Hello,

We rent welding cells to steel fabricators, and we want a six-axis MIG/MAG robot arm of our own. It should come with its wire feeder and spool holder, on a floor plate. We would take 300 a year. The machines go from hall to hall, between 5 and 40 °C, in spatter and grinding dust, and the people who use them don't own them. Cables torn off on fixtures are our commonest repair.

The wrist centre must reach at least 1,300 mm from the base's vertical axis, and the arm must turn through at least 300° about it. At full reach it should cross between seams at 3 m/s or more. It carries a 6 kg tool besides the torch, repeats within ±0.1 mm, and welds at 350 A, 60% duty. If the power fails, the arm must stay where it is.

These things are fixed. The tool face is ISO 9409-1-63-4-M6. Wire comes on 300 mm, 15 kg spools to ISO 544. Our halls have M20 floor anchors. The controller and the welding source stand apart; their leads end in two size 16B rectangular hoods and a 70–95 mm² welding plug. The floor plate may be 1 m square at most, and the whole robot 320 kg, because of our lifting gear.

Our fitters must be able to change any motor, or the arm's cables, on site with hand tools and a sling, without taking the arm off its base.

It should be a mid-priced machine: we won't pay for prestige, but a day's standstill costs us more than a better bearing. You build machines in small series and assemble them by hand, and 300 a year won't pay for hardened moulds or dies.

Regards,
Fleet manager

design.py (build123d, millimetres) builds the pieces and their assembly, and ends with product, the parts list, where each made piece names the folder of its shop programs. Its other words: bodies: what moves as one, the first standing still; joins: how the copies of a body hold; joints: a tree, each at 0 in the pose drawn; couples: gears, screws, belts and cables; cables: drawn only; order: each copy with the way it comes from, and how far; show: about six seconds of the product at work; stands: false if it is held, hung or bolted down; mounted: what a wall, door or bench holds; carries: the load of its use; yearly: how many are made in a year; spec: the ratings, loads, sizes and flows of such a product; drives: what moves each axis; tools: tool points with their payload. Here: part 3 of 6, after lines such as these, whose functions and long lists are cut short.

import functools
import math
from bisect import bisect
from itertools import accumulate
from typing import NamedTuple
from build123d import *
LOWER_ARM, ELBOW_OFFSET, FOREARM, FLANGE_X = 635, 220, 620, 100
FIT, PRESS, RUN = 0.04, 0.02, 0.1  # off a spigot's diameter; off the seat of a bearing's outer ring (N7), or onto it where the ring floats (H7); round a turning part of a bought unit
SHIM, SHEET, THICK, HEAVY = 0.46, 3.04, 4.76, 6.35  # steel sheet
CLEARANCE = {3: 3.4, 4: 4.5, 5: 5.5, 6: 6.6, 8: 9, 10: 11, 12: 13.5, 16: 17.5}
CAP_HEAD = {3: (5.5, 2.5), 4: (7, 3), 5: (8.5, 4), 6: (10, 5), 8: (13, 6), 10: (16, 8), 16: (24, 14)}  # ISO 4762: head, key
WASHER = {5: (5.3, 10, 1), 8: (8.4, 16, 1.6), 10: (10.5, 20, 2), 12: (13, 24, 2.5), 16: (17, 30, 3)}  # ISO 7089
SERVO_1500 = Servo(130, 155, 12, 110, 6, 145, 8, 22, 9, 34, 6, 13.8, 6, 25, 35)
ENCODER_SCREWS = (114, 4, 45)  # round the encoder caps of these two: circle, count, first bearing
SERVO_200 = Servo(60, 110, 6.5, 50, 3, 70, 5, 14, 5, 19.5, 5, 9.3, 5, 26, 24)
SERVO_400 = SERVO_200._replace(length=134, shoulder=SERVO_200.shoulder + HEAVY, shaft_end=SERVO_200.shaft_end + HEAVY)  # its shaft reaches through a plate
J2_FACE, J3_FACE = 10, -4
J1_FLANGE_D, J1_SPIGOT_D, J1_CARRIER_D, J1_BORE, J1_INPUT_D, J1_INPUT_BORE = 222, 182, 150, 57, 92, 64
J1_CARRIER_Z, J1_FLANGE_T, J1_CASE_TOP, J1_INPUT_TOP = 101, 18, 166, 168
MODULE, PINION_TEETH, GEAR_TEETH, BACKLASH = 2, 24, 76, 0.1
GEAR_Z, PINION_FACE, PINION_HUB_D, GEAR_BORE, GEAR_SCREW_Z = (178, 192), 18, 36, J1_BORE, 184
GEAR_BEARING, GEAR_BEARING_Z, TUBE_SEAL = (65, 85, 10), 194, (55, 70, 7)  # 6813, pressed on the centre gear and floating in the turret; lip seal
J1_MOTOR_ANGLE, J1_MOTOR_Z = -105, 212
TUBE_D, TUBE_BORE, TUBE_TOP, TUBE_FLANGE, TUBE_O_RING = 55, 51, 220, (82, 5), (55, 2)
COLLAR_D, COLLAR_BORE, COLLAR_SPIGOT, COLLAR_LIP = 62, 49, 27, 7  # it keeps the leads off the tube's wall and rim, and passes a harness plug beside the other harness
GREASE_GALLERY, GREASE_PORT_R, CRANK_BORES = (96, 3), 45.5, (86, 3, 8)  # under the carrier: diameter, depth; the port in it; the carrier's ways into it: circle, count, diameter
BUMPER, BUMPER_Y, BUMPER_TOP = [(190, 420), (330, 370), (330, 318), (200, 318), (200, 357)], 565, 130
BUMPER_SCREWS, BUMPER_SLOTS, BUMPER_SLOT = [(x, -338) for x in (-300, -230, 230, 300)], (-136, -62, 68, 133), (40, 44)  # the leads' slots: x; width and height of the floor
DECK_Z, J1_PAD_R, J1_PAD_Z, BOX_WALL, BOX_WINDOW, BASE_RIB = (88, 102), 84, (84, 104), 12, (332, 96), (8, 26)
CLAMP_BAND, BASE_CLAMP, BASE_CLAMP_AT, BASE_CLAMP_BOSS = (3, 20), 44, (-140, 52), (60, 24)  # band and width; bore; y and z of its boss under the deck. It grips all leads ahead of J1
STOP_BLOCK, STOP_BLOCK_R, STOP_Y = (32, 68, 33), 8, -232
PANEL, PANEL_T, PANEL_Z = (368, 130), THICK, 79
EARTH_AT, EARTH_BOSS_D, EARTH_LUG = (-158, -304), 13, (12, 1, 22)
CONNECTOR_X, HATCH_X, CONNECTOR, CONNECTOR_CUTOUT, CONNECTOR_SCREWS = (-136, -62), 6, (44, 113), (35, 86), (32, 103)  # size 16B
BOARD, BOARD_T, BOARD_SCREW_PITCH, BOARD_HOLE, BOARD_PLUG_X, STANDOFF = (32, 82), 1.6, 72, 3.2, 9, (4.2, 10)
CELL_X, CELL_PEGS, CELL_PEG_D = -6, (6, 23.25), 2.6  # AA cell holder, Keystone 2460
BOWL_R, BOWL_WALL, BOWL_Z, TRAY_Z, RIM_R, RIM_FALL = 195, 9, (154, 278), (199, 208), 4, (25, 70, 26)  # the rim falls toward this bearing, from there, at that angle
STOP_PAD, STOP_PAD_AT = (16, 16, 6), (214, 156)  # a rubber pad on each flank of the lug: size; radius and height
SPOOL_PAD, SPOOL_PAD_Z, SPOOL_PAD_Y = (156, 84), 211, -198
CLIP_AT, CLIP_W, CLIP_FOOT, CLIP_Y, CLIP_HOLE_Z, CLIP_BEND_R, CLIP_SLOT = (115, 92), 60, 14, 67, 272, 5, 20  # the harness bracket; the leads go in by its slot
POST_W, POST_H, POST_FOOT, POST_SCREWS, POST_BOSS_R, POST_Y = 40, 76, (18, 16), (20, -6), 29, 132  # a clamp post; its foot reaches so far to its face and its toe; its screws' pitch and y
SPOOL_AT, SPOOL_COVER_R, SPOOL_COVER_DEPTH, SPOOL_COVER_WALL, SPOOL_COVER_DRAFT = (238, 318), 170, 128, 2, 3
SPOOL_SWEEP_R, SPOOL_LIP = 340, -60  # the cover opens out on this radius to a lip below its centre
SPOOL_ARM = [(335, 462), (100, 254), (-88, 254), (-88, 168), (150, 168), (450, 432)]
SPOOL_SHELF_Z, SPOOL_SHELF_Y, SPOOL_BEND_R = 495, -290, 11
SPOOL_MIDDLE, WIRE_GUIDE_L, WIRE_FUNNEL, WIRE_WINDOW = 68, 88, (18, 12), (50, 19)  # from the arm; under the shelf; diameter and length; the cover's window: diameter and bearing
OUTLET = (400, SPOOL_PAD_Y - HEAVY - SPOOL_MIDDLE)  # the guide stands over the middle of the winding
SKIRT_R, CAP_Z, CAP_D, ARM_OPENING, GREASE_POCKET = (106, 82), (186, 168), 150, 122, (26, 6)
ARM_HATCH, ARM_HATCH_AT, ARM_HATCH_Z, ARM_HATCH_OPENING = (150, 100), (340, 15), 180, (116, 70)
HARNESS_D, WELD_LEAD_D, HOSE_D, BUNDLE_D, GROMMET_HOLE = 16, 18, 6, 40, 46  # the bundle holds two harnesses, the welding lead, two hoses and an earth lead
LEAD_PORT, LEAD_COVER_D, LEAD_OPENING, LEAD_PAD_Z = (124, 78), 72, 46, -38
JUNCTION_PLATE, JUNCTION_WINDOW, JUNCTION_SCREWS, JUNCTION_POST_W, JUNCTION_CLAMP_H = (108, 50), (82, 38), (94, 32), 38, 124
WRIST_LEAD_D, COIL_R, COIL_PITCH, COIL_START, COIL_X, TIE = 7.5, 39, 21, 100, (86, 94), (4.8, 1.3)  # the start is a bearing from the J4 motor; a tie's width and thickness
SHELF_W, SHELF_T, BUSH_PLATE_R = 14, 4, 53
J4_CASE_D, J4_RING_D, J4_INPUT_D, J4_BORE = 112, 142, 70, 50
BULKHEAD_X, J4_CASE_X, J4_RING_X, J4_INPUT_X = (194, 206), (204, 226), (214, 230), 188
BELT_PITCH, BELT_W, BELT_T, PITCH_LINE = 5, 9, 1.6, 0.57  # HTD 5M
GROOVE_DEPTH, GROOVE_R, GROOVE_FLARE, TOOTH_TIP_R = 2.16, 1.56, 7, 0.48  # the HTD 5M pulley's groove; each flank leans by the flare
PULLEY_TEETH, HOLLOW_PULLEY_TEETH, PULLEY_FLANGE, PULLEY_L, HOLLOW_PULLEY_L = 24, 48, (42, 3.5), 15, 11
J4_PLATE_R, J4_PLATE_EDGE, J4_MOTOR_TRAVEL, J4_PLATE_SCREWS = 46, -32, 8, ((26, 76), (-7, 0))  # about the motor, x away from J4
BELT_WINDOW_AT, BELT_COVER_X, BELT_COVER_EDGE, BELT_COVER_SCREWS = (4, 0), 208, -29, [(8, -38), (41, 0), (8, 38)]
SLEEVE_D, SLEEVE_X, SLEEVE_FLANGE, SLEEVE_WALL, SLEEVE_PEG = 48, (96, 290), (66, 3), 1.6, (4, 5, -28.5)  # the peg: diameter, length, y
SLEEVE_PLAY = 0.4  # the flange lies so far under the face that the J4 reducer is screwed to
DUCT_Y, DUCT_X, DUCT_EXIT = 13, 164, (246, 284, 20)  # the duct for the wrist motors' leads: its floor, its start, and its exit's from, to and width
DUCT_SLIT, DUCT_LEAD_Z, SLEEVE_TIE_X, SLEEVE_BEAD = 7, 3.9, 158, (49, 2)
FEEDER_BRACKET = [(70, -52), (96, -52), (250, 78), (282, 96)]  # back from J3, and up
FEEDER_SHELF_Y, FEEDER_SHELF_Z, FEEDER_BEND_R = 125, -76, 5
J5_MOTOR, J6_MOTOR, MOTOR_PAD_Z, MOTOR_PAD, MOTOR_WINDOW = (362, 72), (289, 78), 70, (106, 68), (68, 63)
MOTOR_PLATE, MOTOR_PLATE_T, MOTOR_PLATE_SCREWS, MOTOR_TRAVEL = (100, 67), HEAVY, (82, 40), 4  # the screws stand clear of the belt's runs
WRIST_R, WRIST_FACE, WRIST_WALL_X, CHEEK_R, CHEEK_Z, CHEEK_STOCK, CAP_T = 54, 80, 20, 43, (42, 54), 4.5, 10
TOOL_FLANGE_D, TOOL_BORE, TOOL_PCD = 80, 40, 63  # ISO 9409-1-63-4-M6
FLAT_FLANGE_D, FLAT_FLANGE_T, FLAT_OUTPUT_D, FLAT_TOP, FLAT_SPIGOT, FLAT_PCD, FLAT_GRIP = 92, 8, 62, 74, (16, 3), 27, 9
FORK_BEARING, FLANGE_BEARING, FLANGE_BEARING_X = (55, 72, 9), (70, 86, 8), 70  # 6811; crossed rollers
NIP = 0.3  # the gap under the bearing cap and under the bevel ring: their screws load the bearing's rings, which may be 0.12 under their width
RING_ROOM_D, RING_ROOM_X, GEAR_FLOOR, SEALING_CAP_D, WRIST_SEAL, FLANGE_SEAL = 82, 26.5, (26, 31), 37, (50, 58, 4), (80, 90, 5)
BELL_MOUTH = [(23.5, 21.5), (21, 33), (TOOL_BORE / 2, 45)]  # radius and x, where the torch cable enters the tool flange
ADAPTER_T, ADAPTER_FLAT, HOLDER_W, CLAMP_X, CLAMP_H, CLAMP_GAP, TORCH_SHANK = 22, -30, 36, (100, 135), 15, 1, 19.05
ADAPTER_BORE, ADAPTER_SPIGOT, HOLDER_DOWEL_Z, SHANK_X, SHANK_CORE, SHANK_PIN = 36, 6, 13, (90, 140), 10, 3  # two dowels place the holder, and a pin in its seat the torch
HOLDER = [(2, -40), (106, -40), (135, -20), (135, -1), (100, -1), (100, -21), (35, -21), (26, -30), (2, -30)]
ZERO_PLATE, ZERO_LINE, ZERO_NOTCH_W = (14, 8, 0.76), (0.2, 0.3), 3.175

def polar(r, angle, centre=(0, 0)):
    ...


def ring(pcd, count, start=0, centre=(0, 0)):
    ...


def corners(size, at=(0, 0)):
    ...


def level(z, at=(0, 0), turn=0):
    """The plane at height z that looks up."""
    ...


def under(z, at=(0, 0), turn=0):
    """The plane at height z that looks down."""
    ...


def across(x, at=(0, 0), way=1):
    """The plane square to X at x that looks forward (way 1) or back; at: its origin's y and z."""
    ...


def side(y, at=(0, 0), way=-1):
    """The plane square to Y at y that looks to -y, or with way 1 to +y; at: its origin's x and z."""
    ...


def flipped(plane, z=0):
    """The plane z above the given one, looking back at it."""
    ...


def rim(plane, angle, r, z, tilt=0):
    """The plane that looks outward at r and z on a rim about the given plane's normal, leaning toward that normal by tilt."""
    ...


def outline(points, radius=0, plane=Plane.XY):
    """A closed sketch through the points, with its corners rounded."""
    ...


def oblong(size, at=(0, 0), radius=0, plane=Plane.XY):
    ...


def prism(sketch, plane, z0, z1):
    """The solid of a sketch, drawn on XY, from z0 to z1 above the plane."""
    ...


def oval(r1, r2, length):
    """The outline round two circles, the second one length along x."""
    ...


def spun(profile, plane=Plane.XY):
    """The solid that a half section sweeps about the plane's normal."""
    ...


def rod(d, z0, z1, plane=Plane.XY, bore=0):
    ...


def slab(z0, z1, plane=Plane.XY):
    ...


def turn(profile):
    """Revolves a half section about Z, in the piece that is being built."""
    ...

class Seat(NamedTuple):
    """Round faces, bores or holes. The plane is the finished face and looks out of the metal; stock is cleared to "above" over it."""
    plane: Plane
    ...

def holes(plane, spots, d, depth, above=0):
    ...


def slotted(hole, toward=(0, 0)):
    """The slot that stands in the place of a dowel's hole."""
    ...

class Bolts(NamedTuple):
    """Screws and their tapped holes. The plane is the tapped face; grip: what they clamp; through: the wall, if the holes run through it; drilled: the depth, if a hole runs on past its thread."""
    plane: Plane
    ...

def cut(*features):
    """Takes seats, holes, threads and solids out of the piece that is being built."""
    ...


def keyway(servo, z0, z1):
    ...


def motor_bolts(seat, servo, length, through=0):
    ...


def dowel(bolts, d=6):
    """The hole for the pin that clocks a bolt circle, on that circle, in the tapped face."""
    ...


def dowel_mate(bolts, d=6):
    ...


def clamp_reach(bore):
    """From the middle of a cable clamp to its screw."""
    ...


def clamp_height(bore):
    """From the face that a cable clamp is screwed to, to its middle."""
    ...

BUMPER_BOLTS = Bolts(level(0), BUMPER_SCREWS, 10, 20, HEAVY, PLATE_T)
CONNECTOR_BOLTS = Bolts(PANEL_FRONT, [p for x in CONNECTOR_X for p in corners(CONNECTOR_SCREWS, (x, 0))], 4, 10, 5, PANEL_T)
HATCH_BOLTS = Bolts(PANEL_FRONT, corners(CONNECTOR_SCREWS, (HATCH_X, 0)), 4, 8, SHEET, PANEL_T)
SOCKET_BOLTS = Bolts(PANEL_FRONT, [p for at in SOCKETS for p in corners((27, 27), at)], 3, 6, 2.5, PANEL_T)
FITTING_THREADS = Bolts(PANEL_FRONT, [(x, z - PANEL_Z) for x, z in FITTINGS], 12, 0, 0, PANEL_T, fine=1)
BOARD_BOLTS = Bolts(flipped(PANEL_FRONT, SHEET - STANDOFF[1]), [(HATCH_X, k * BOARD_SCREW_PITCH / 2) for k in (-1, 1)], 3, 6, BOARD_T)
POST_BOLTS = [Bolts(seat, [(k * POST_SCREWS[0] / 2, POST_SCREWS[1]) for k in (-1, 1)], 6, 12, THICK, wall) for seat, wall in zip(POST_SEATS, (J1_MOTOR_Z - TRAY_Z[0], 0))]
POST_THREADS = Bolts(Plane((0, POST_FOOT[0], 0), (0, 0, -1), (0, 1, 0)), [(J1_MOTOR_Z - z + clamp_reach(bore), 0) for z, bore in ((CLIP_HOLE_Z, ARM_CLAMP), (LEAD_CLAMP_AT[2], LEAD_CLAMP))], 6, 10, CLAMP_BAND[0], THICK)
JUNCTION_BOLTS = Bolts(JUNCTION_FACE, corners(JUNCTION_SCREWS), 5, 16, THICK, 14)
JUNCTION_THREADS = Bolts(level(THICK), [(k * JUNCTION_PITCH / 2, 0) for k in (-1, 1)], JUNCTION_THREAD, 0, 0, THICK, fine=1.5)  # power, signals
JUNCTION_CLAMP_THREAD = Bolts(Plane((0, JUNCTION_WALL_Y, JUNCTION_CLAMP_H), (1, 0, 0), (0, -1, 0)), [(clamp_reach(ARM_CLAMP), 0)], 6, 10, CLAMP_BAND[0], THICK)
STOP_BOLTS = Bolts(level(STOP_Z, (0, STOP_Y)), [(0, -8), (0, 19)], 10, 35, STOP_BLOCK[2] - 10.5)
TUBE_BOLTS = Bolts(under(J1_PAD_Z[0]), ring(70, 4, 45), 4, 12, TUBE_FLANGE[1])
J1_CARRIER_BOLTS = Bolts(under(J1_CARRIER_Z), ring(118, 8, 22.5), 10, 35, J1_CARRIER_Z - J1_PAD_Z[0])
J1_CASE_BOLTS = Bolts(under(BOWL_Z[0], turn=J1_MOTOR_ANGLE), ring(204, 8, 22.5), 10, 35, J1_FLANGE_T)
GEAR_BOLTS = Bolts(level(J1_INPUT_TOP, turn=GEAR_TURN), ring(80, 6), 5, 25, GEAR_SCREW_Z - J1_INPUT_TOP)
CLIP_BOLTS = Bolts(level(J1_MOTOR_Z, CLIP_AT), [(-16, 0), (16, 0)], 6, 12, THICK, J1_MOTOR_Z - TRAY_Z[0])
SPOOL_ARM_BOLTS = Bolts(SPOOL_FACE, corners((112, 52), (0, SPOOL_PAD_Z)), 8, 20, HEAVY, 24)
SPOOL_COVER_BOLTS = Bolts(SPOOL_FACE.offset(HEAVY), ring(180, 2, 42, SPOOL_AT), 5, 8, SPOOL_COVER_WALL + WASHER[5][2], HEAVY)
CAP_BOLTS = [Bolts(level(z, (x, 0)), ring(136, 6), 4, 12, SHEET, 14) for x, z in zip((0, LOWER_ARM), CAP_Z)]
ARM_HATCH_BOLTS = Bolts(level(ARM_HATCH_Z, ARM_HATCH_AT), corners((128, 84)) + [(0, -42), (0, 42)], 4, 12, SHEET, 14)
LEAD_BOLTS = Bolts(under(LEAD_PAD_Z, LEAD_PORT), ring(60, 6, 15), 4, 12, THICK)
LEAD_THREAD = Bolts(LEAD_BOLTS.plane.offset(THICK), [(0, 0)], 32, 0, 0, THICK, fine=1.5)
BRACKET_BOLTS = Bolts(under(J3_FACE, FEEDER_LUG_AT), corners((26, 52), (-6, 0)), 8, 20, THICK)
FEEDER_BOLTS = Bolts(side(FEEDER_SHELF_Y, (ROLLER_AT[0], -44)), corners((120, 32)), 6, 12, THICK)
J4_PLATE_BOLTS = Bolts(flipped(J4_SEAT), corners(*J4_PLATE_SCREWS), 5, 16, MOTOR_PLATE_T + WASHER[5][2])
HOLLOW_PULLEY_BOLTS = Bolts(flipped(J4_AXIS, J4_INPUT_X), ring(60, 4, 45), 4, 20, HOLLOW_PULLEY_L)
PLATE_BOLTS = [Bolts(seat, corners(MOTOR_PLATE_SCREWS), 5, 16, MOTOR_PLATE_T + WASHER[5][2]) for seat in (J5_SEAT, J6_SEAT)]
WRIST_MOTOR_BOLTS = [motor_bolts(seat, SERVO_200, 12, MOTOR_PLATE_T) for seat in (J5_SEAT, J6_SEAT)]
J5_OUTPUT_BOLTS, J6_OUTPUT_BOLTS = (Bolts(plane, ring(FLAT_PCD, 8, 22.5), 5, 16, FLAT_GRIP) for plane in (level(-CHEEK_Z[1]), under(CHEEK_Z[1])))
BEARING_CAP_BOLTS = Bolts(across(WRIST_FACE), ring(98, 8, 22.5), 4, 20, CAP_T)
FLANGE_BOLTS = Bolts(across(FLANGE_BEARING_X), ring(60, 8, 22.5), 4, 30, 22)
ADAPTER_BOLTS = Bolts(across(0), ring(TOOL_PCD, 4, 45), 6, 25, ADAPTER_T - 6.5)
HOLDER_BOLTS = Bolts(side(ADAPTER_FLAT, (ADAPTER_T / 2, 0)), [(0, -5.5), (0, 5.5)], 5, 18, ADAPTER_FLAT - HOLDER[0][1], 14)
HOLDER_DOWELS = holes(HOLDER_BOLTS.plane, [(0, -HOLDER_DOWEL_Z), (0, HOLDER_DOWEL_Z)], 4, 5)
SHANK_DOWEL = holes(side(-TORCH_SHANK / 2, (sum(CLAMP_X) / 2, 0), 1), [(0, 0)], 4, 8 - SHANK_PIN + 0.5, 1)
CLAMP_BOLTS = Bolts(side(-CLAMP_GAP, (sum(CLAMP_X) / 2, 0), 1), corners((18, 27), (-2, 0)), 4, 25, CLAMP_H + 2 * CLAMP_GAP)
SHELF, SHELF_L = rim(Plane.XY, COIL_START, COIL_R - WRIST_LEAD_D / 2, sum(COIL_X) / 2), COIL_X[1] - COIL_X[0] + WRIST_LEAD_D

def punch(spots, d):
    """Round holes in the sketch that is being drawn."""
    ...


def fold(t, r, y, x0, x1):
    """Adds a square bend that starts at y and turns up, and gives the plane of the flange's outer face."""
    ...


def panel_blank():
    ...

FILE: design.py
PANEL_THREADS = [b.on(level(PANEL_T)) for b in (CONNECTOR_BOLTS, HATCH_BOLTS, SOCKET_BOLTS, FITTING_THREADS)]


def make_connector_panel():
    with BuildPart() as part:
        extrude(panel_blank(), PANEL_T)
        cut(*PANEL_THREADS)
    return part.part


def hatch_blank():
    with BuildSketch() as blank:
        RectangleRounded(*CONNECTOR, 4)
        punch(corners(CONNECTOR_SCREWS), CLEARANCE[HATCH_BOLTS.d])
    return blank.sketch


BOARD_HOLES = [(0, y) for _, y in BOARD_BOLTS.spots]
STANDOFF_HOLES = holes(level(SHEET), BOARD_HOLES, STANDOFF[0], SHEET)


def make_battery_hatch():
    with BuildPart() as part:
        extrude(hatch_blank(), SHEET)
        cut(STANDOFF_HOLES)
    return part.part


def make_battery_board():
    """Keeps the six absolute encoders counting while the cabinet is off"""
    with BuildPart() as part:
        with BuildSketch():
            Rectangle(*BOARD)
            punch(BOARD_HOLES, BOARD_HOLE)
            punch([(CELL_X + k * CELL_PEGS[0], k * CELL_PEGS[1]) for k in (-1, 1)], CELL_PEG_D)
        extrude(amount=BOARD_T)
    return part.part


class Angle(NamedTuple):
    """A bracket with one square bend: thickness, inner radius, the y at which the bend starts, and the sketches of base and flange."""
    t: float
    r: float
    y: float
    base: Sketch
    flange: Sketch

    def span(self):
        box = self.flange.bounding_box()
        return box.min.X, box.max.X


def folded(angle):
    with BuildPart() as part:
        extrude(angle.base, angle.t, dir=(0, 0, 1))
        plane = fold(angle.t, angle.r, angle.y, *angle.span())
        extrude(plane * angle.flange, angle.t, dir=plane.z_dir)
    return part.part


def leg(points, y, radius, spots=(), d=0):
    """A bracket's base or flange: an outline that ends square on the bend's line y, with its other corners rounded."""
    with BuildSketch() as sketch:
        add(outline([(points[0][0], y), *points, (points[-1][0], y)]))
        fillet([v for v in sketch.vertices() if abs(v.Y - y) > 0.01], radius)
        if spots:
            punch(spots, d)
    return sketch.sketch


def harness_bracket():
    y, hole = CLIP_AT[1] - CLIP_Y - THICK - CLIP_BEND_R, CLIP_HOLE_Z - J1_MOTOR_Z - THICK - CLIP_BEND_R
    with BuildSketch() as flange:
        add(leg([(CLIP_W / 2, hole + CLIP_W / 2), (-CLIP_W / 2, hole + CLIP_W / 2)], 0, 16, [(0, hole)], GROMMET_HOLE))
        add(oblong((CLIP_SLOT, CLIP_W), (0, hole + CLIP_W / 2)), mode=Mode.SUBTRACT)
    return Angle(THICK, CLIP_BEND_R, y, leg([(-CLIP_W / 2, -CLIP_FOOT), (CLIP_W / 2, -CLIP_FOOT)], y, 6, CLIP_BOLTS.spots, CLEARANCE[6]), flange.sketch)


def make_harness_bracket():
    return folded(harness_bracket())


def clamp_post():
    y, top = POST_FOOT[0] - THICK - CLIP_BEND_R, POST_H - THICK - CLIP_BEND_R
    return Angle(THICK, CLIP_BEND_R, y, leg([(-POST_W / 2, -POST_FOOT[1]), (POST_W / 2, -POST_FOOT[1])], y, 6, POST_BOLTS[0].spots, CLEARANCE[6]), leg([(POST_W / 2, top), (-POST_W / 2, top)], 0, 12))


def make_clamp_post():
    """It has a thread for each size of clamp"""
    with BuildPart() as part:
        add(folded(clamp_post()))
        cut(POST_THREADS)
    return part.part


def junction_plate():
    (x, y), top = [size / 2 for size in JUNCTION_PLATE], JUNCTION_CLAMP_H + CLAMP_BAND[1] / 2 - THICK - CLIP_BEND_R
    with BuildSketch() as base:
        add(oblong(JUNCTION_PLATE, radius=7))
        add(oblong((JUNCTION_POST_W, y), (x - JUNCTION_POST_W / 2, y / 2)))
    return Angle(THICK, CLIP_BEND_R, y, base.sketch, leg([(x, top), (x - JUNCTION_POST_W, top)], 0, 7))


JUNCTION_PLATE_HOLES = [JUNCTION_BOLTS.clear(level(THICK)), JUNCTION_THREADS, JUNCTION_CLAMP_THREAD]


def make_junction_plate():
    """The elbow's loom is built on it at the bench, and goes in through the window with its plugs on"""
    with BuildPart() as part:
        add(folded(junction_plate()))
        cut(*JUNCTION_PLATE_HOLES)
    return part.part


def spool_arm():
    y, bend = SPOOL_SHELF_Z - HEAVY - SPOOL_BEND_R, HEAVY + SPOOL_BEND_R
    reach = SPOOL_PAD_Y - SPOOL_SHELF_Y - bend
    with BuildSketch() as base:
        add(leg(SPOOL_ARM, y, 10, SPOOL_ARM_BOLTS.spots, CLEARANCE[8]))
        punch([SPOOL_AT], CLEARANCE[12])
    return Angle(HEAVY, SPOOL_BEND_R, y, base.sketch, leg([(SPOOL_ARM[-1][0], reach), (SPOOL_ARM[0][0], reach)], 0, 6, [(OUTLET[0], SPOOL_PAD_Y - OUTLET[1] - bend)], CLEARANCE[12]))


SPOOL_ARM_THREADS = SPOOL_COVER_BOLTS.on(level(HEAVY))


def make_spool_arm():
    with BuildPart() as part:
        add(folded(spool_arm()))
        cut(SPOOL_ARM_THREADS)
    return part.part


BRACKET_FACE = under(J3_FACE, turn=180)


def seen_on(plane, bolts):
    """Where a pattern's screws lie on another plane."""
    return [tuple(plane.to_local_coords(bolts.plane.from_local_coords(p)))[:2] for p in bolts.spots]


def feeder_bracket():
    y, bend = FEEDER_SHELF_Y - THICK - FEEDER_BEND_R, THICK + FEEDER_BEND_R
    shelf, reach = Plane((0, 0, J3_FACE - bend), (-1, 0, 0), (0, -1, 0)), J3_FACE - FEEDER_SHELF_Z - bend
    return Angle(THICK, FEEDER_BEND_R, y, leg(FEEDER_BRACKET, y, 8, seen_on(BRACKET_FACE, BRACKET_BOLTS), CLEARANCE[8]),
                 leg([(FEEDER_BRACKET[-1][0], reach), (FEEDER_BRACKET[0][0], reach)], 0, 4, seen_on(shelf, FEEDER_BOLTS), CLEARANCE[6]))


def make_feeder_bracket():
    return folded(feeder_bracket())


BUMPER_SEAT = level(0, turn=180)


def bumper():
    bend, (width, floor) = HEAVY + SPOOL_BEND_R, BUMPER_SLOT
    y, top, half = BUMPER_Y - bend, BUMPER_TOP - bend, BUMPER[0][0]
    with BuildSketch() as flange:
        add(leg([(half, top), (-half, top)], 0, 12))
        for x in BUMPER_SLOTS:
            add(oblong((width, 2 * (BUMPER_TOP - floor)), (-x, top), 8), mode=Mode.SUBTRACT)
    return Angle(HEAVY, SPOOL_BEND_R, y, leg([(-a, b) for a, b in BUMPER] + BUMPER[::-1], y, 8, seen_on(BUMPER_SEAT, BUMPER_BOLTS), CLEARANCE[10]), flange.sketch)


def make_bumper():
    """Keeps forklifts off the plugs; the leads lift out of its slots"""
    return folded(bumper())


def cap_blank():
    """Half a cap: a pair closes round the bundle, and comes off it for greasing or a change of harness"""
    with BuildSketch() as blank:
        Circle(CAP_D / 2 - 1)
        punch(CAP_BOLTS[0].spots, CLEARANCE[4])
        punch([(0, 0)], GROMMET_HOLE)
        add(oblong((CAP_D, CAP_D), (CAP_D / 2 + RUN, 0)), mode=Mode.INTERSECT)
    return blank.sketch


def make_arm_cap():
    with BuildPart() as part:
        extrude(cap_blank(), SHEET)
    return part.part


def arm_hatch_blank():
    with BuildSketch() as blank:
        RectangleRounded(ARM_HATCH[0] - 2, ARM_HATCH[1] - 2, 11)
        punch(ARM_HATCH_BOLTS.spots, CLEARANCE[4])
    return blank.sketch


def make_arm_hatch():
    with BuildPart() as part:
        extrude(arm_hatch_blank(), SHEET)
    return part.part


def lead_cover_blank():
    with BuildSketch() as blank:
        Circle(LEAD_COVER_D / 2)
    return blank.sketch


LEAD_COVER_HOLES = [LEAD_BOLTS.clear(level(THICK)), LEAD_THREAD.on(level(THICK))]


def make_lead_cover():
    with BuildPart() as part:
        extrude(lead_cover_blank(), THICK)
        cut(*LEAD_COVER_HOLES)
    return part.part


def motor_plate_blank():
    """The slots let the motor slide to tension its belt"""
    with BuildSketch() as blank:
        RectangleRounded(*MOTOR_PLATE, 12)
        punch([(0, 0)], SERVO_200.spigot + 0.5)
        with Locations(*PLATE_BOLTS[0].spots):
            SlotCenterToCenter(MOTOR_TRAVEL, CLEARANCE[5], mode=Mode.SUBTRACT)
    return blank.sketch


MOTOR_PLATE_THREADS = WRIST_MOTOR_BOLTS[0].on(under(0))


def make_motor_plate():
    with BuildPart() as part:
        extrude(motor_plate_blank(), MOTOR_PLATE_T)
        cut(MOTOR_PLATE_THREADS)
    return part.part


def lobe_plate(edge):
    """The outline of a plate on the J4 belt case: round like the case, and straight toward the barrel."""
    with BuildSketch() as sketch:
        with BuildLine():
            Polyline((0, J4_PLATE_R), (edge, J4_PLATE_R), (edge, -J4_PLATE_R), (0, -J4_PLATE_R))
            ThreePointArc((0, -J4_PLATE_R), (J4_PLATE_R, 0), (0, J4_PLATE_R))
        make_face()
        fillet(sketch.vertices().group_by(Axis.X)[0], 10)
    return sketch.sketch


def j4_plate_blank():
    """The slots let the J4 motor slide in to take its belt, and out to tension it"""
    with BuildSketch() as blank:
        add(lobe_plate(J4_PLATE_EDGE))
        punch([(0, 0)], SERVO_400.spigot + 0.5)
        with Locations(*J4_PLATE_BOLTS.spots):
            SlotCenterToCenter(J4_MOTOR_TRAVEL, CLEARANCE[5], mode=Mode.SUBTRACT)
    return blank.sketch


def make_j4_motor_plate():
    with BuildPart() as part:
        extrude(j4_plate_blank(), MOTOR_PLATE_T)
        cut(MOTOR_PLATE_THREADS)
    return part.part


def belt_cover_blank():
    """Shuts the window in front of the J4 motor's pulley"""
    with BuildSketch() as blank:
        add(lobe_plate(BELT_COVER_EDGE))
        punch(BELT_COVER_SCREWS, CLEARANCE[4])
    return blank.sketch


def make_belt_cover():
    with BuildPart() as part:
        extrude(belt_cover_blank(), SHEET)
    return part.part


def shim_blank():
    """Picked from sheets of several thicknesses, to set the backlash of the bevel gears"""
    with BuildSketch() as blank:
        Circle(FORK_BEARING[0] / 2 - 1)
        punch([(0, 0)], FLAT_SPIGOT[0] + 0.5)
        punch(J6_OUTPUT_BOLTS.spots, CLEARANCE[5])
    return blank.sketch


def make_mesh_shim():
    with BuildPart() as part:
        extrude(shim_blank(), SHIM)
    return part.part


def stop_pad_blank():
    return oblong(STOP_PAD[:2], radius=2)


def make_stop_pad():
    with BuildPart() as part:
        extrude(stop_pad_blank(), STOP_PAD[2])
    return part.part


def zero_plate_blank():
    return oblong(ZERO_PLATE[:2], radius=1)


def make_zero_plate():
    with BuildPart() as part:
        extrude(zero_plate_blank(), ZERO_PLATE[2])
        extrude(oblong((ZERO_LINE[0], ZERO_PLATE[1]), plane=level(ZERO_PLATE[2])), -ZERO_LINE[1], mode=Mode.SUBTRACT)
    return part.part


# ---------------------------------------------------------------- turned pieces, about Z
TUBE_L = TUBE_TOP - J1_PAD_Z[0]
CABLE_TUBE = [(TUBE_BORE / 2, -TUBE_FLANGE[1], 1), (TUBE_FLANGE[0] / 2, -TUBE_FLANGE[1], 0.5), (TUBE_FLANGE[0] / 2, 0), ((TUBE_D - FIT) / 2, 0),
              ((TUBE_D - FIT) / 2, TUBE_L, 1), (TUBE_BORE / 2, TUBE_L, 0.5)]
TUBE_HOLES = TUBE_BOLTS.clear(under(-TUBE_FLANGE[1]))


def make_cable_tube():
    with BuildPart() as part:
        turn(CABLE_TUBE)
        cut(TUBE_HOLES)
    return part.part


COLLAR_FIT = TUBE_BORE + 0.1  # a press in the tube's bore, which warmth tightens
TUBE_COLLAR = [(COLLAR_FIT / 2, -COLLAR_SPIGOT, 0.5), (COLLAR_FIT / 2, 0), (COLLAR_D / 2, 0, 0.5), (COLLAR_D / 2, COLLAR_LIP, 1), (COLLAR_BORE / 2 + 4.5, COLLAR_LIP), (COLLAR_BORE / 2 + 2, COLLAR_LIP - 1.5),
               (COLLAR_BORE / 2 + 0.5, COLLAR_LIP - 3.5), (COLLAR_BORE / 2, COLLAR_LIP - 5.5), (COLLAR_BORE / 2, -COLLAR_SPIGOT, 0.3)]


def make_tube_collar():
    with BuildPart() as part:
        turn(TUBE_COLLAR)
    return part.part


def spur_outline(teeth):
    """Involute teeth of 20 degrees, with a gap on +x."""
    pitch, angle = MODULE * teeth / 2, math.radians(20)
    base, root, tip = pitch * math.cos(angle), pitch - 1.25 * MODULE, pitch + MODULE
    involute = lambda r: math.tan(math.acos(base / r)) - math.acos(base / r)
    half_gap = lambda r: math.degrees((math.pi * MODULE / 2 + BACKLASH) / (2 * pitch) - involute(pitch) + involute(r))
    start = max(base + 0.1, root + 0.4 * MODULE)
    floor = half_gap(start) - math.degrees(0.42 * MODULE / root)
    flank = [(root, floor), (root + 0.14 * MODULE, half_gap(start) - math.degrees(0.13 * MODULE / root)), *[(r, half_gap(r)) for r in (start + (tip - start) * k / 4 for k in range(5))]]
    with BuildSketch() as sketch:
        with BuildLine():
            for a in (360 * k / teeth for k in range(teeth)):
                b = a + 360 / teeth
                RadiusArc(polar(root, a - floor), polar(root, a + floor), -root)
                Spline(*[polar(r, a + t) for r, t in flank])
                RadiusArc(polar(tip, a + flank[-1][1]), polar(tip, b - flank[-1][1]), -tip)
                Spline(*[polar(r, b - t) for r, t in flank[::-1]])
        make_face()
    return sketch.sketch


def tooth_gaps(teeth, z0, z1):
    with BuildSketch(level(z0)) as gaps:
        Circle(MODULE * (teeth / 2 + 2))
        add(spur_outline(teeth), mode=Mode.SUBTRACT)
    return Solid.extrude(gaps.sketch.face(), (0, 0, z1 - z0))


GEAR_FACE, GEAR_JOURNAL = [z - J1_INPUT_TOP for z in GEAR_Z], (GEAR_BEARING_Z - J1_INPUT_TOP, GEAR_BEARING_Z - J1_INPUT_TOP + GEAR_BEARING[2] - 0.5)


def centre_gear_profile(stock=0):
    """stock: what the lathe leaves on the spigot and the journal, for grinding."""
    spigot, journal, tip = (J1_INPUT_BORE - FIT) / 2 + stock, GEAR_BEARING[0] / 2 + 0.005 + stock, MODULE * (GEAR_TEETH / 2 + 1)
    return [(GEAR_BORE / 2, -4, 0.5), (spigot, -4, 0.5), (spigot, 0), (J1_INPUT_D / 2, 0), (J1_INPUT_D / 2, GEAR_FACE[0], 1.5), (tip, GEAR_FACE[0]), (tip, GEAR_FACE[1]),
            (GEAR_BEARING[0] / 2 + 2.5, GEAR_FACE[1]), (GEAR_BEARING[0] / 2 + 2.5, GEAR_JOURNAL[0]), (journal, GEAR_JOURNAL[0]), (journal, GEAR_JOURNAL[1], 0.5), (GEAR_BORE / 2, GEAR_JOURNAL[1], 0.5)]


GEAR_HOLES = [holes(level(GEAR_FACE[1]), GEAR_BOLTS.spots, 9.5, GEAR_FACE[1] - GEAR_BOLTS.grip), GEAR_BOLTS.clear(level(GEAR_BOLTS.grip))]


def make_centre_gear():
    with BuildPart() as part:
        turn(centre_gear_profile())
        cut(*GEAR_HOLES)
        cut(tooth_gaps(GEAR_TEETH, *GEAR_FACE))
    return part.part


PINION_L = SERVO_1500.shaft_end + 2 - SERVO_1500.shoulder


def pinion_profile(stock=0):
    bore, tip = SERVO_1500.shaft / 2 - stock, MODULE * (PINION_TEETH / 2 + 1)
    return [(bore, 0, 0.5), (PINION_HUB_D / 2, 0, 0.5), (PINION_HUB_D / 2, PINION_L - PINION_FACE, 1), (tip, PINION_L - PINION_FACE), (tip, PINION_L), (bore, PINION_L, 0.5)]


def make_pinion():
    with BuildPart() as part:
        turn(pinion_profile())
        cut(keyway(SERVO_1500, 0, PINION_L), tooth_gaps(PINION_TEETH, PINION_L - PINION_FACE, PINION_L))
    return part.part


def pulley_r(teeth):
    return round(teeth * BELT_PITCH / (2 * math.pi) - PITCH_LINE, 2)


def groove_flank(teeth):
    """Half of the groove on +x: the middle of its floor, both ends of its straight flank, and where the tip's radius runs into the rim."""
    r, (ahead, aside) = pulley_r(teeth), polar(1, GROOVE_FLARE)
    centre = r - GROOVE_DEPTH + GROOVE_R
    low = polar(GROOVE_R, 90 + GROOVE_FLARE, (centre, 0))
    high = polar(math.sqrt((r - TOOTH_TIP_R) ** 2 - (GROOVE_R + TOOTH_TIP_R - centre * aside) ** 2) - centre * ahead, GROOVE_FLARE, low)
    return (r - GROOVE_DEPTH, 0), low, high, tuple(v * r / (r - TOOTH_TIP_R) for v in polar(TOOTH_TIP_R, 90 + GROOVE_FLARE, high))


def groove(teeth, z0, z1):
    """The grooves of an HTD 5M pulley, in the piece that is being built."""
    floor, low, high, tip = groove_flank(teeth)
    with BuildSketch(mode=Mode.PRIVATE) as gap:
        with BuildLine():
            RadiusArc(floor, low, GROOVE_R)
            Line(low, high)
            RadiusArc(high, tip, -TOOTH_TIP_R)
            Polyline(tip, (tip[0] + 1, tip[1]), (tip[0] + 1, 0))
            mirror(about=Plane.XZ)
        make_face()
    with BuildSketch(level(z0)) as grooves:
        with PolarLocations(0, teeth):
            add(gap.sketch)
    extrude(grooves.sketch, z1 - z0, dir=(0, 0, 1), mode=Mode.SUBTRACT)


PULLEY = [(SERVO_200.shaft / 2, 0, 0.5), (PULLEY_FLANGE[0] / 2, 0, 0.5), (PULLEY_FLANGE[0] / 2, PULLEY_FLANGE[1]), (pulley_r(PULLEY_TEETH), PULLEY_FLANGE[1]),
          (pulley_r(PULLEY_TEETH), PULLEY_L), (SERVO_200.shaft / 2, PULLEY_L, 0.5)]


def make_pulley():
    with BuildPart() as part:
        turn(PULLEY)
        cut(keyway(SERVO_200, 0, PULLEY_L))
        groove(PULLEY_TEETH, PULLEY_FLANGE[1], PULLEY_L)
    return part.part


J4_INPUT_PILOT = (54, 2)
HOLLOW_PULLEY = [(J4_BORE / 2, 0, 0.5), (pulley_r(HOLLOW_PULLEY_TEETH), 0), (pulley_r(HOLLOW_PULLEY_TEETH), HOLLOW_PULLEY_L), ((J4_INPUT_PILOT[0] - FIT) / 2, HOLLOW_PULLEY_L),
                 ((J4_INPUT_PILOT[0] - FIT) / 2, HOLLOW_PULLEY_L + J4_INPUT_PILOT[1], 0.3), (J4_BORE / 2, HOLLOW_PULLEY_L + J4_INPUT_PILOT[1], 0.3)]
HOLLOW_PULLEY_HOLES = HOLLOW_PULLEY_BOLTS.clear(under(0))


def make_hollow_pulley():
    with BuildPart() as part:
        turn(HOLLOW_PULLEY)
        cut(HOLLOW_PULLEY_HOLES)
        groove(HOLLOW_PULLEY_TEETH, 0, HOLLOW_PULLEY_L)
    return part.part


PULLEY_Z, SHAFT_END, SHAFT_SEAT_R = MOTOR_PAD_Z + SERVO_200.shoulder, MOTOR_PAD_Z + SERVO_200.shaft_end, (SERVO_200.shaft - FIT / 2) / 2
PULLEY_WASHER, PINION_WASHER = (5.3, 40, 1.5), (6.4, 30, 4)


def pulley_bolt(seat):
    return Bolts(seat.offset(SERVO_200.shaft_end), [(0, 0)], SERVO_200.end_screw, 12, 0.5 + PULLEY_WASHER[2])


CAP_BORE_R, CAP_SEAL_X, CAP_SPIGOT_X = TOOL_FLANGE_D / 2 + 0.5, WRIST_FACE + CAP_T - FLANGE_SEAL[2], FLANGE_BEARING_X + FLANGE_BEARING[2]
BEARING_CAP = [(CAP_BORE_R, CAP_SPIGOT_X), ((FLANGE_BEARING[1] - PRESS - FIT) / 2, CAP_SPIGOT_X, 0.3), ((FLANGE_BEARING[1] - PRESS - FIT) / 2, WRIST_FACE + NIP), (WRIST_R, WRIST_FACE + NIP, 0.3), (WRIST_R, WRIST_FACE + CAP_T, 0.3),
               (FLANGE_SEAL[1] / 2, WRIST_FACE + CAP_T, 0.3), (FLANGE_SEAL[1] / 2, CAP_SEAL_X), (CAP_BORE_R, CAP_SEAL_X)]
BEARING_CAP_HOLES = BEARING_CAP_BOLTS.clear(level(WRIST_FACE + CAP_T))


def make_bearing_cap():
    """Its spigot clamps the outer ring of the tool flange's bearing with 12 kN (8 screws at 1.2 N m), while its flange stands off the wrist, on liquid gasket. It carries the front seal."""
    with BuildPart() as part:
        turn(BEARING_CAP)
        cut(BEARING_CAP_HOLES)
    return part.part


# ---------------------------------------------------------------- tool flange and torch mount
FLANGE_TUBE_R, FLANGE_JOURNAL_R, FLANGE_SHOULDER_R = (WRIST_SEAL[0] - FIT / 2) / 2, FLANGE_BEARING[0] / 2 + 0.005, FLANGE_BEARING[0] / 2 + 2.5
TOOL_FLANGE = [(r, x - FLANGE_X, *edge) for r, x, *edge in [
    *BELL_MOUTH[::-1], (FLANGE_TUBE_R, BELL_MOUTH[0][1], 0.7), (FLANGE_TUBE_R, FLANGE_BEARING_X + NIP), (FLANGE_JOURNAL_R, FLANGE_BEARING_X + NIP, 0.5), (FLANGE_JOURNAL_R, CAP_SPIGOT_X), (FLANGE_SHOULDER_R, CAP_SPIGOT_X),
    (FLANGE_SHOULDER_R, WRIST_FACE), (TOOL_FLANGE_D / 2, WRIST_FACE, 0.5), (TOOL_FLANGE_D / 2, FLANGE_X, 1), (TOOL_BORE / 2, FLANGE_X, 0.5)]]
TOOL_THREADS, FLANGE_HEAD_Z, ZERO_NOTCH = ADAPTER_BOLTS.on(level(0)), FLANGE_BEARING_X + FLANGE_BOLTS.grip - FLANGE_X, (1.5, 7)  # the notch: depth, length
FLANGE_HOLES = [holes(level(0), FLANGE_BOLTS.spots, 7.5, -FLANGE_HEAD_Z), FLANGE_BOLTS.clear(level(FLANGE_HEAD_Z))]


def make_tool_flange():
    """The J6 spindle: its tube runs back through the gear case, and opens in a bell mouth for the torch cable."""
    with BuildPart() as part:
        turn(TOOL_FLANGE)
        with BuildSketch(level(0, (TOOL_FLANGE_D / 2 - ZERO_NOTCH[0] + ZERO_NOTCH_W, 0))):
            SlotOverall(2 * ZERO_NOTCH_W, ZERO_NOTCH_W)
        extrude(amount=-ZERO_NOTCH[1], mode=Mode.SUBTRACT)
        cut(*FLANGE_HOLES, TOOL_THREADS, dowel(TOOL_THREADS))
    return part.part


ADAPTER = [(ADAPTER_BORE / 2, -ADAPTER_SPIGOT, 0.5), ((TOOL_BORE - FIT) / 2, -ADAPTER_SPIGOT, 0.5), ((TOOL_BORE - FIT) / 2, 0), (TOOL_FLANGE_D / 2, 0, 0.5), (TOOL_FLANGE_D / 2, ADAPTER_T, 1.5), (ADAPTER_BORE / 2, ADAPTER_T, 1)]
ADAPTER_HOLES = [holes(level(ADAPTER_T), ADAPTER_BOLTS.spots, 11, ADAPTER_T - ADAPTER_BOLTS.grip), ADAPTER_BOLTS.clear(level(ADAPTER_BOLTS.grip))]

ADAPTER_THREADS = HOLDER_BOLTS.on(Plane(across(0).location.inverse() * HOLDER_BOLTS.plane.location))
ADAPTER_DOWELS, HOLDER_DOWEL_HOLES = HOLDER_DOWELS._replace(plane=ADAPTER_THREADS.plane), [HOLDER_DOWELS._replace(plane=flipped(HOLDER_DOWELS.plane), spots=[at]) for at in HOLDER_DOWELS.spots]
HOLDER_SLOT = slotted(HOLDER_DOWEL_HOLES[1], HOLDER_DOWELS.spots[0])


def make_torch_adapter():
    with BuildPart() as part:
        turn(ADAPTER)
        cut(slab(0, 20, ADAPTER_THREADS.plane))
        cut(*ADAPTER_HOLES, ADAPTER_THREADS, ADAPTER_DOWELS, dowel_mate(TOOL_THREADS))
    return part.part


def holder_outline():
    with BuildSketch() as sketch:
        add(outline(HOLDER))
        fillet([v for v in sketch.vertices() if (round(v.X), round(v.Y)) in (HOLDER[1], HOLDER[5], HOLDER[6], HOLDER[7])], 8)
    return sketch.sketch


def make_torch_holder():
    with BuildPart() as part:
        extrude(holder_outline(), HOLDER_W / 2, both=True)
        cut(rod(TORCH_SHANK, CLAMP_X[0] - 5, CLAMP_X[1] + 5, across(0)), CLAMP_BOLTS, HOLDER_BOLTS.clear(), HOLDER_DOWEL_HOLES[0], HOLDER_SLOT, SHANK_DOWEL)
    return part.part


CLAMP_HOLES = CLAMP_BOLTS.clear()._replace(depth=CLAMP_H)


def make_torch_clamp():
    with BuildPart() as part:
        extrude(oblong((CLAMP_X[1] - CLAMP_X[0], HOLDER_W), radius=3, plane=CLAMP_HOLES.plane), -CLAMP_H)
        cut(rod(TORCH_SHANK, CLAMP_X[0] - 5, CLAMP_X[1] + 5, across(0)), CLAMP_HOLES)
    return part.part


# ---------------------------------------------------------------- stop block, guide sleeve and spool cover
STOP_HOLES = [holes(level(STOP_BLOCK[2]), STOP_BOLTS.spots, 17, STOP_BLOCK[2] - STOP_BOLTS.grip), STOP_BOLTS.clear(level(STOP_BOLTS.grip))]


def make_stop_block():
    """Its pocket's walls take the blow, 60 kN from the outstretched arm at full speed; the screws only keep it from tipping. Such a blow crushes a pad, which is then renewed."""
    with BuildPart() as part:
        extrude(oblong(STOP_BLOCK[:2], radius=STOP_BLOCK_R), STOP_BLOCK[2])
        cut(*STOP_HOLES)
    return part.part


def make_guide_sleeve():
    """Turns with the forearm. A partition keeps the wrist motors' leads, in the duct on its +x side, off the torch cable.
    A finished lead is drawn in by the wide bore and the window under the exit, plug first, and is then pressed through the partition's slit into the duct"""
    (rear, front), d, (x0, x1, width) = [x - J4_RING_X[1] for x in SLEEVE_X], SLEEVE_D - 0.4, DUCT_EXIT
    with BuildPart() as part:
        add([rod(d, rear, front), rod(SLEEVE_FLANGE[0], SLEEVE_PLAY, SLEEVE_FLANGE[1]), rod(SLEEVE_PEG[0], SLEEVE_PLAY, SLEEVE_FLANGE[1] + SLEEVE_PEG[1], level(0, (SLEEVE_PEG[2], 0)))])
        add(rod(SLEEVE_BEAD[0], -SLEEVE_BEAD[1], 0, level(SLEEVE_TIE_X - J4_RING_X[1])))  # it keeps the tie on, and passes the pulley's bore
        for x, end in ((DUCT_Y - SLEEVE_WALL - d / 2, front), (DUCT_Y + d / 2, front - 2 * SLEEVE_WALL)):
            with BuildSketch(level(rear)):
                Circle(d / 2 - SLEEVE_WALL)
                add(oblong((d, d), (x, 0)), mode=Mode.INTERSECT)
            extrude(amount=end - rear, mode=Mode.SUBTRACT)
        cut(prism(oblong((d, d), (DUCT_Y + d / 2, 0)), Plane.XY, rear, DUCT_X - J4_RING_X[1]))
        cut(prism(oblong((width, x1 - x0), (0, (x0 + x1) / 2 - J4_RING_X[1]), 5), across(DUCT_Y), -2 * SLEEVE_WALL, d))
        cut(prism(oblong((3 * SLEEVE_WALL, DUCT_SLIT), (DUCT_Y, 0)), Plane.XY, rear, x0 + 1 - J4_RING_X[1]))
    return part.part


def spool_drum(inset, z1):
    """The cover's drum, less inset all round: a circle that opens out into a lip at the lower rear."""
    r = SPOOL_COVER_R - SPOOL_COVER_DEPTH * math.tan(math.radians(SPOOL_COVER_DRAFT))
    sweep_y = SPOOL_SWEEP_R - r
    lip = (math.sqrt(SPOOL_SWEEP_R ** 2 - (sweep_y - SPOOL_LIP) ** 2), SPOOL_LIP)
    with BuildPart() as drum:
        with BuildSketch(level(inset)) as sketch:
            with BuildLine():
                ThreePointArc(polar(r, -6), (-r, 0), (0, -r))
                RadiusArc((0, -r), lip, -SPOOL_SWEEP_R)
                Line(lip, polar(r, -6))
            make_face()
            fillet([v for v in sketch.vertices() if v.X > 1], 14)
            if inset:
                offset(amount=-inset * (1 - math.tan(math.radians(SPOOL_COVER_DRAFT))))
        extrude(amount=z1 - inset, taper=-SPOOL_COVER_DRAFT)
        fillet(drum.edges().group_by(Axis.Z)[0], 9 - inset)
    return drum.part


SPOOL_COVER_HOLES = [holes(level(SPOOL_COVER_WALL), [(x - SPOOL_AT[0], z - SPOOL_AT[1]) for x, z in SPOOL_COVER_BOLTS.spots], CLEARANCE[6], SPOOL_COVER_WALL, 1),
                     holes(level(SPOOL_COVER_WALL), [(0, 0)], WASHER[12][1] + 1, SPOOL_COVER_WALL, 1)]  # the spindle bears on a steel washer in this hole
WIRE_HOLE = Seat(rim(Plane.XY, WIRE_WINDOW[1], SPOOL_COVER_R, SPOOL_MIDDLE), WIRE_WINDOW[0], 12)


def make_spool_cover():
    with BuildPart() as part:
        add(spool_drum(0, SPOOL_COVER_DEPTH))
        cut(spool_drum(SPOOL_COVER_WALL, SPOOL_COVER_DEPTH + 1))
        cut(*SPOOL_COVER_HOLES, WIRE_HOLE)
    return part.part


# ---------------------------------------------------------------- bought: screws, pins, bearings, seals
def socket(key, top, depth):
    with BuildSketch(level(top)) as hexagon:
        RegularPolygon(key / 2, 6, major_radius=False)
    extrude(hexagon.sketch, -depth, mode=Mode.SUBTRACT)


@functools.cache
def make_screw(d, length):
    head, key = CAP_HEAD[d]
    with BuildPart() as part:
        turn([(0, -length), (d / 2, -length, min(0.12 * d, 0.6)), (d / 2, 0), (head / 2, 0), (head / 2, d, 0.06 * d), (0, d)])
        socket(key, d, 0.55 * d)
    return part.part


@functools.cache
def make_set_screw(d, length):
    with BuildPart() as part:
        turn([(0, -length), (d / 2, -length, min(0.12 * d, 0.6)), (d / 2, 0), (0, 0)])
        socket(d / 2, 0, 0.39 * length)
    return part.part


def make_nut():
    with BuildPart() as part:
        with BuildSketch():
            RegularPolygon(9, 6, major_radius=False)
            Circle(6, mode=Mode.SUBTRACT)
        extrude(amount=10.8)
    return part.part


@functools.cache
def make_ring(bore, outside, width, edge=0):
    """A washer, a spacer, a pin or one ring of a bearing."""
    broken = (edge,) * bool(edge)
    with BuildPart() as part:
        turn([(bore / 2, 0, *broken * bool(bore)), (outside / 2, 0, *broken), (outside / 2, width, *broken), (bore / 2, width, *broken * bool(bore))])
    return part.part


def raceway(bore, outside, width, gap=0):
    """The half section of the inner ring's outside, from z = 0 up, with its groove."""
    land, depth = bore / 2 + 0.16 * (outside - bore) + gap, 0.04 * (outside - bore)
    return [(land, 0.3), (land, 0.3 * width + gap), (land - depth, 0.4 * width + gap), (land - depth, 0.6 * width - gap), (land, 0.7 * width - gap), (land, width - 0.3)]


def make_inner_ring(bore, outside, width):
    race = raceway(bore, outside, width)
    with BuildPart() as part:
        turn([(bore / 2, 0, 0.3), (race[0][0] - 0.3, 0), *race, (race[0][0] - 0.3, width), (bore / 2, width, 0.3)])
    return part.part


def make_outer_ring(bore, outside, width):
    """The outer ring with the balls or rollers, and with the seals, which lie a little below its faces."""
    race = outside / 2 - 0.16 * (outside - bore)
    with BuildPart() as part:
        turn([(race, 0.3), (race, 0), (outside / 2, 0, 0.3), (outside / 2, width, 0.3), (race, width), (race, width - 0.3), *raceway(bore, outside, width, RUN / 2)[::-1]])
    return part.part


def make_o_ring(bore, cord):
    with BuildPart() as part:
        Torus((bore + cord) / 2, cord / 2)
    return part.part


def o_ring_groove(plane, bore, cord):
    return rod(bore + 2.35 * cord, -0.8 * cord, 0, plane, bore - 0.35 * cord)


def in_groove(plane, bore, cord):
    return plane.offset(-0.4 * cord).location * make_o_ring(bore, cord)


def make_lip_seal(bore, outside, width):
    """Its open side, at z = 0, faces the grease."""
    r, skin = bore / 2, (outside - bore) / 10
    with BuildPart() as part:
        turn([(r - 0.2, skin), (r + skin, skin / 3), (r + 1.7 * skin, width - skin), (outside / 2 - skin, width - skin), (outside / 2 - skin, 0), (outside / 2, 0), (outside / 2, width, 0.4), (r + 0.7 * skin, width)])
    return part.part


def make_sealing_cap():
    r, depth = SEALING_CAP_D / 2, GEAR_FLOOR[1] - GEAR_FLOOR[0]
    with BuildPart() as part:
        turn([(0, 0), (r, 0, 0.4), (r, depth), (r - 1.5, depth), (r - 1.5, 1.5), (0, 1.5)])
    return part.part


def make_grommet(t):
    bore, r = BUNDLE_D / 2, GROMMET_HOLE / 2
    with BuildPart() as part:
        turn([(bore, -2.5, 1), (r - 0.5, -2.5), (r + 1.2, 0), (r, 0), (r, t), (r + 4, t), (r + 4, t + 2, 1), (bore, t + 2, 1)])
    return part.part


def make_cable_clamp(bore):
    """A rubber-lined band, DIN 3016, round a bundle along Y."""
    (band, width), reach = CLAMP_BAND, clamp_reach(bore)
    with BuildPart() as part:
        with BuildSketch(Plane.XZ):
            add(oblong((reach + 14, band), (reach / 2 + 2, band / 2)))
            with Locations((0, clamp_height(bore))):
                Circle(bore / 2 + band)
                Circle(bore / 2, mode=Mode.SUBTRACT)
        extrude(amount=width / 2, both=True)
        cut(holes(level(band), [(reach, 0)], CLEARANCE[6], band))
    return part.part


def make_tie(inside):
    """A cable tie drawn tight round an outline, with its head on -x."""
    width, t = TIE
    with BuildPart() as part:
        with BuildSketch():
            add(inside)
            offset(amount=t)
            add(oblong((5, 7), (inside.bounding_box().min.X - 2.5 - t / 2, 0), 1))
            add(inside, mode=Mode.SUBTRACT)
        extrude(amount=width)
    return part.part


def make_coil_tie():
    r, y = WRIST_LEAD_D / 2, SHELF_L / 2
    with BuildSketch() as inside:
        add(outline([(-SHELF_T, -y), (2 * r, -y), (2 * r, y), (-SHELF_T, y)]))
        fillet(inside.vertices().group_by(Axis.X)[-1], r)
    return make_tie(inside.sketch)


def make_sleeve_tie():
    r, top, side_z = (SLEEVE_D - 0.4) / 2, DUCT_Y + WRIST_LEAD_D, DUCT_LEAD_Z + 1
    edge = math.sqrt(r * r - DUCT_Y * DUCT_Y)
    with BuildSketch() as inside:
        with BuildLine():
            ThreePointArc((DUCT_Y, edge), (-r, 0), (DUCT_Y, -edge))
            Polyline((DUCT_Y, -edge), (top, -side_z), (top, side_z), (DUCT_Y, edge))
        make_face()
    return make_tie(inside.sketch)


def make_earth_lug():
    """A ring terminal; its lead leaves along +Y."""
    d, t, length = EARTH_LUG
    with BuildPart() as part:
        with BuildSketch():
            Circle(d / 2)
            add(oblong((5, length / 2 + 2), (0, length / 4 + 1)))
            punch([(0, 0)], 6.4)
        extrude(amount=t)
        add(rod(6, length / 2, length, side(0, (0, 2.5), 1)))
    return part.part


def make_belt(teeth, other_teeth, centres):
    r1, r2 = pulley_r(teeth), pulley_r(other_teeth)
    with BuildPart() as part:
        with BuildSketch(level(PULLEY_L - 0.5 - BELT_W)):
            add(oval(r1 + BELT_T, r2 + BELT_T, centres))
            add(oval(r1, r2, centres), mode=Mode.SUBTRACT)
        extrude(amount=BELT_W)
    return part.part


# ---------------------------------------------------------------- bought: servo motors
MOTOR_O_RING = (116, 2.5)


def servo_section(servo):
    """The stator's section: a square whose corners are cut back for the flange's screws."""
    with BuildSketch() as section:
        add(oblong((servo.frame - 2,) * 2))
        with PolarLocations(servo.pcd / 2 + servo.frame / 2 - CAP_HEAD[servo.screw][0] / 2 - 2, 4, 45):
            Rectangle(servo.frame, servo.frame, mode=Mode.SUBTRACT)
        fillet(section.vertices(), servo.frame / 16)
    return section.sketch


def servo_stack(servo):
    """Where the stator ends and where the brake ends."""
    return servo.encoder + servo.brake - servo.length, servo.encoder - servo.length


def power_socket(servo):
    return across(servo.frame / 2 - 1, (0, servo_stack(servo)[0] + 16))


def side_socket(servo):
    """Where the J4 motor's power lead leaves it."""
    return side(1 - servo.frame / 2, (J4_PLATE_SCREWS[1][0], servo_stack(servo)[0] + 14))


def encoder_socket(servo):
    return across(49, (0, servo.encoder / 2 - servo.length))


@functools.cache
def make_stator(servo):
    rear, nose = servo_stack(servo)[0], servo.shaft + 6 + RUN
    with BuildPart() as part:
        with BuildSketch():
            Rectangle(servo.frame, servo.frame)
            Circle(0.635 * servo.frame + 2 * (servo.frame < 100), mode=Mode.INTERSECT)
        extrude(amount=-servo.flange)
        extrude(servo_section(servo), rear, dir=(0, 0, 1))
        turn([(0, 0), ((servo.spigot - FIT) / 2, 0), ((servo.spigot - FIT) / 2, servo.spigot_h, 0.5), (0, servo.spigot_h)])
        cut(rod(nose, rear, servo.spigot_h), rod(servo.frame / 2 + 1, rear + 10, -servo.flange - 4), motor_bolts(level(0), servo, 0).clear())
        if servo.frame > 100:
            add(rod(26, -1, 14, power_socket(servo)))
            cut(o_ring_groove(level(0), *MOTOR_O_RING))
        elif servo == SERVO_400:
            add(prism(oblong((13, 20), radius=2), side_socket(servo), -1, 8))
    return part.part


@functools.cache
def make_rotor(servo):
    rear, back = servo_stack(servo)
    nose, seat, disc, magnet = servo.shaft / 2 + 3, (servo.shaft - FIT / 2) / 2, 0.3 * servo.frame, servo.frame / 4
    key_length = servo.shaft_end - servo.shoulder - 3
    with BuildPart() as part:
        turn([(0, back - 12), (0.2 * servo.frame, back - 12), (0.2 * servo.frame, back - 10), (nose, back - 10), (nose, rear - 14), (disc, rear - 14), (disc, rear - 10), (nose, rear - 10), (nose, rear + 10 + RUN),
              (magnet, rear + 10 + RUN), (magnet, -servo.flange - 4 - RUN), (nose, -servo.flange - 4 - RUN), (nose, servo.shoulder), (seat, servo.shoulder), (seat, servo.shaft_end, 0.5), (0, servo.shaft_end)])
        with BuildSketch(Plane((0, 0, (servo.shoulder + servo.shaft_end) / 2), (0, 0, 1), (1, 0, 0))):
            SlotOverall(key_length, servo.key - FIT / 2)
        extrude(amount=servo.keyway_to - 0.3)
        cut(shaft_thread(servo))
    return part.part


def shaft_thread(servo):
    return Bolts(level(servo.shaft_end), [(0, 0)], servo.end_screw, 2.2 * servo.end_screw, 0)


@functools.cache
def make_brake(servo):
    """The spring-applied brake's coil body, round the rotor's friction disc."""
    rear, back = servo_stack(servo)
    with BuildPart() as part:
        extrude(level(rear) * servo_section(servo), -servo.brake, dir=(0, 0, 1))
        cut(rod(servo.shaft + 7, back, rear), rod(0.6 * servo.frame + 2, rear - 14.3, rear - 9.7))
    return part.part


@functools.cache
def make_encoder(servo):
    """The absolute encoder's cap, round the rotor's code disc."""
    back = servo_stack(servo)[1]
    with BuildPart() as part:
        if servo.frame > 100:
            turn([(0, -servo.length), (44, -servo.length), (50, 5 - servo.length), (50, back - 6), (56, back - 6), (56, back), (0, back)])
            add(rod(18, -3, 16, encoder_socket(servo)))
            for at in ring(*ENCODER_SCREWS):  # an ear, and the head of the cap's screw on it
                add([rod(12, back - 6, back, level(0, at)), spun([(0, 0), (3.5, 0), (3.5, 4, 0.4), (1.6, 4), (1.6, 2), (0, 2)], under(back - 6, at))])
        else:
            extrude(level(back) * servo_section(servo), -servo.encoder, dir=(0, 0, 1))
            add(prism(oblong((14, 22), radius=2), level(-servo.length), -8, 0))  # the keyed socket for its lead
        cut(rod(0.4 * servo.frame + 4, back - 16, back))
    return part.part


POWER_PLUG, ENCODER_PLUG = (30, 14, 28, 30), (22, 16, 36, 22)  # diameter, start on the socket, length, reach of the outlet


def make_plug(d, start, length, reach):
    """A keyed, angled plug; its cable leaves along +x."""
    with BuildPart() as part:
        turn([(0, start), (d / 2 + 1, start, 1), (d / 2 + 1, start + 9), (d / 2 - 1, start + 9), (d / 2 - 1, start + length, 3), (0, start + length)])
        add(spun([(0, 0), (0.3 * d, 0), (0.3 * d, reach, 1), (0, reach)], across(0, (0, start + length - 0.36 * d))))
    return part.part


def plug_outlet(size):
    d, start, length, reach = size
    return across(reach, (0, start + length - 0.36 * d))


J1_CASE_O_RING, J1_CARRIER_O_RING, CARRIER_O_RING = (184, 2), (100, 2), (40, 2)


def make_j1_case():
    r, waist = J1_CARRIER_D / 2 + RUN / 2, (J1_CARRIER_Z + 20, J1_CASE_TOP - 18)
    spigot = (J1_SPIGOT_D - FIT) / 2
    with BuildPart() as part:
        turn([(r, J1_CARRIER_Z + 7), (spigot, J1_CARRIER_Z + 7, 1), (spigot, BOWL_Z[0] - J1_FLANGE_T), (J1_FLANGE_D / 2, BOWL_Z[0] - J1_FLANGE_T), (J1_FLANGE_D / 2, BOWL_Z[0]), (spigot, BOWL_Z[0]),
              (spigot, J1_CASE_TOP, 1), (r, J1_CASE_TOP), (r, waist[1] - RUN), (r - 10, waist[1] - RUN), (r - 10, waist[0] + RUN), (r, waist[0] + RUN)])
        cut(J1_CASE_BOLTS.clear(), o_ring_groove(level(BOWL_Z[0]), *J1_CASE_O_RING))
    return part.part


def make_j1_carrier():
    r, waist, sun = (J1_CARRIER_D - FIT) / 2, (J1_CARRIER_Z + 20, J1_CASE_TOP - 18), J1_INPUT_D / 2 + RUN / 2
    with BuildPart() as part:
        turn([(J1_BORE / 2, J1_CARRIER_Z), (r, J1_CARRIER_Z, 1), (r, waist[0]), (r - 10, waist[0]), (r - 10, waist[1]), (r, waist[1]), (r, J1_CASE_TOP - 2), (sun, J1_CASE_TOP - 2),
              (sun, waist[1] + 6 + RUN), (sun + 4, waist[1] + 6 + RUN), (sun + 4, waist[1] - RUN), (J1_BORE / 2, waist[1] - RUN)])
        cut(J1_CARRIER_BOLTS, dowel(J1_CARRIER_BOLTS), o_ring_groove(J1_CARRIER_BOLTS.plane, *J1_CARRIER_O_RING))
        cut(holes(J1_CARRIER_BOLTS.plane, ring(*CRANK_BORES[:2]), CRANK_BORES[2], waist[1] - J1_CARRIER_Z))  # grease passes along the crankshafts, through the cycloid stage
    return part.part
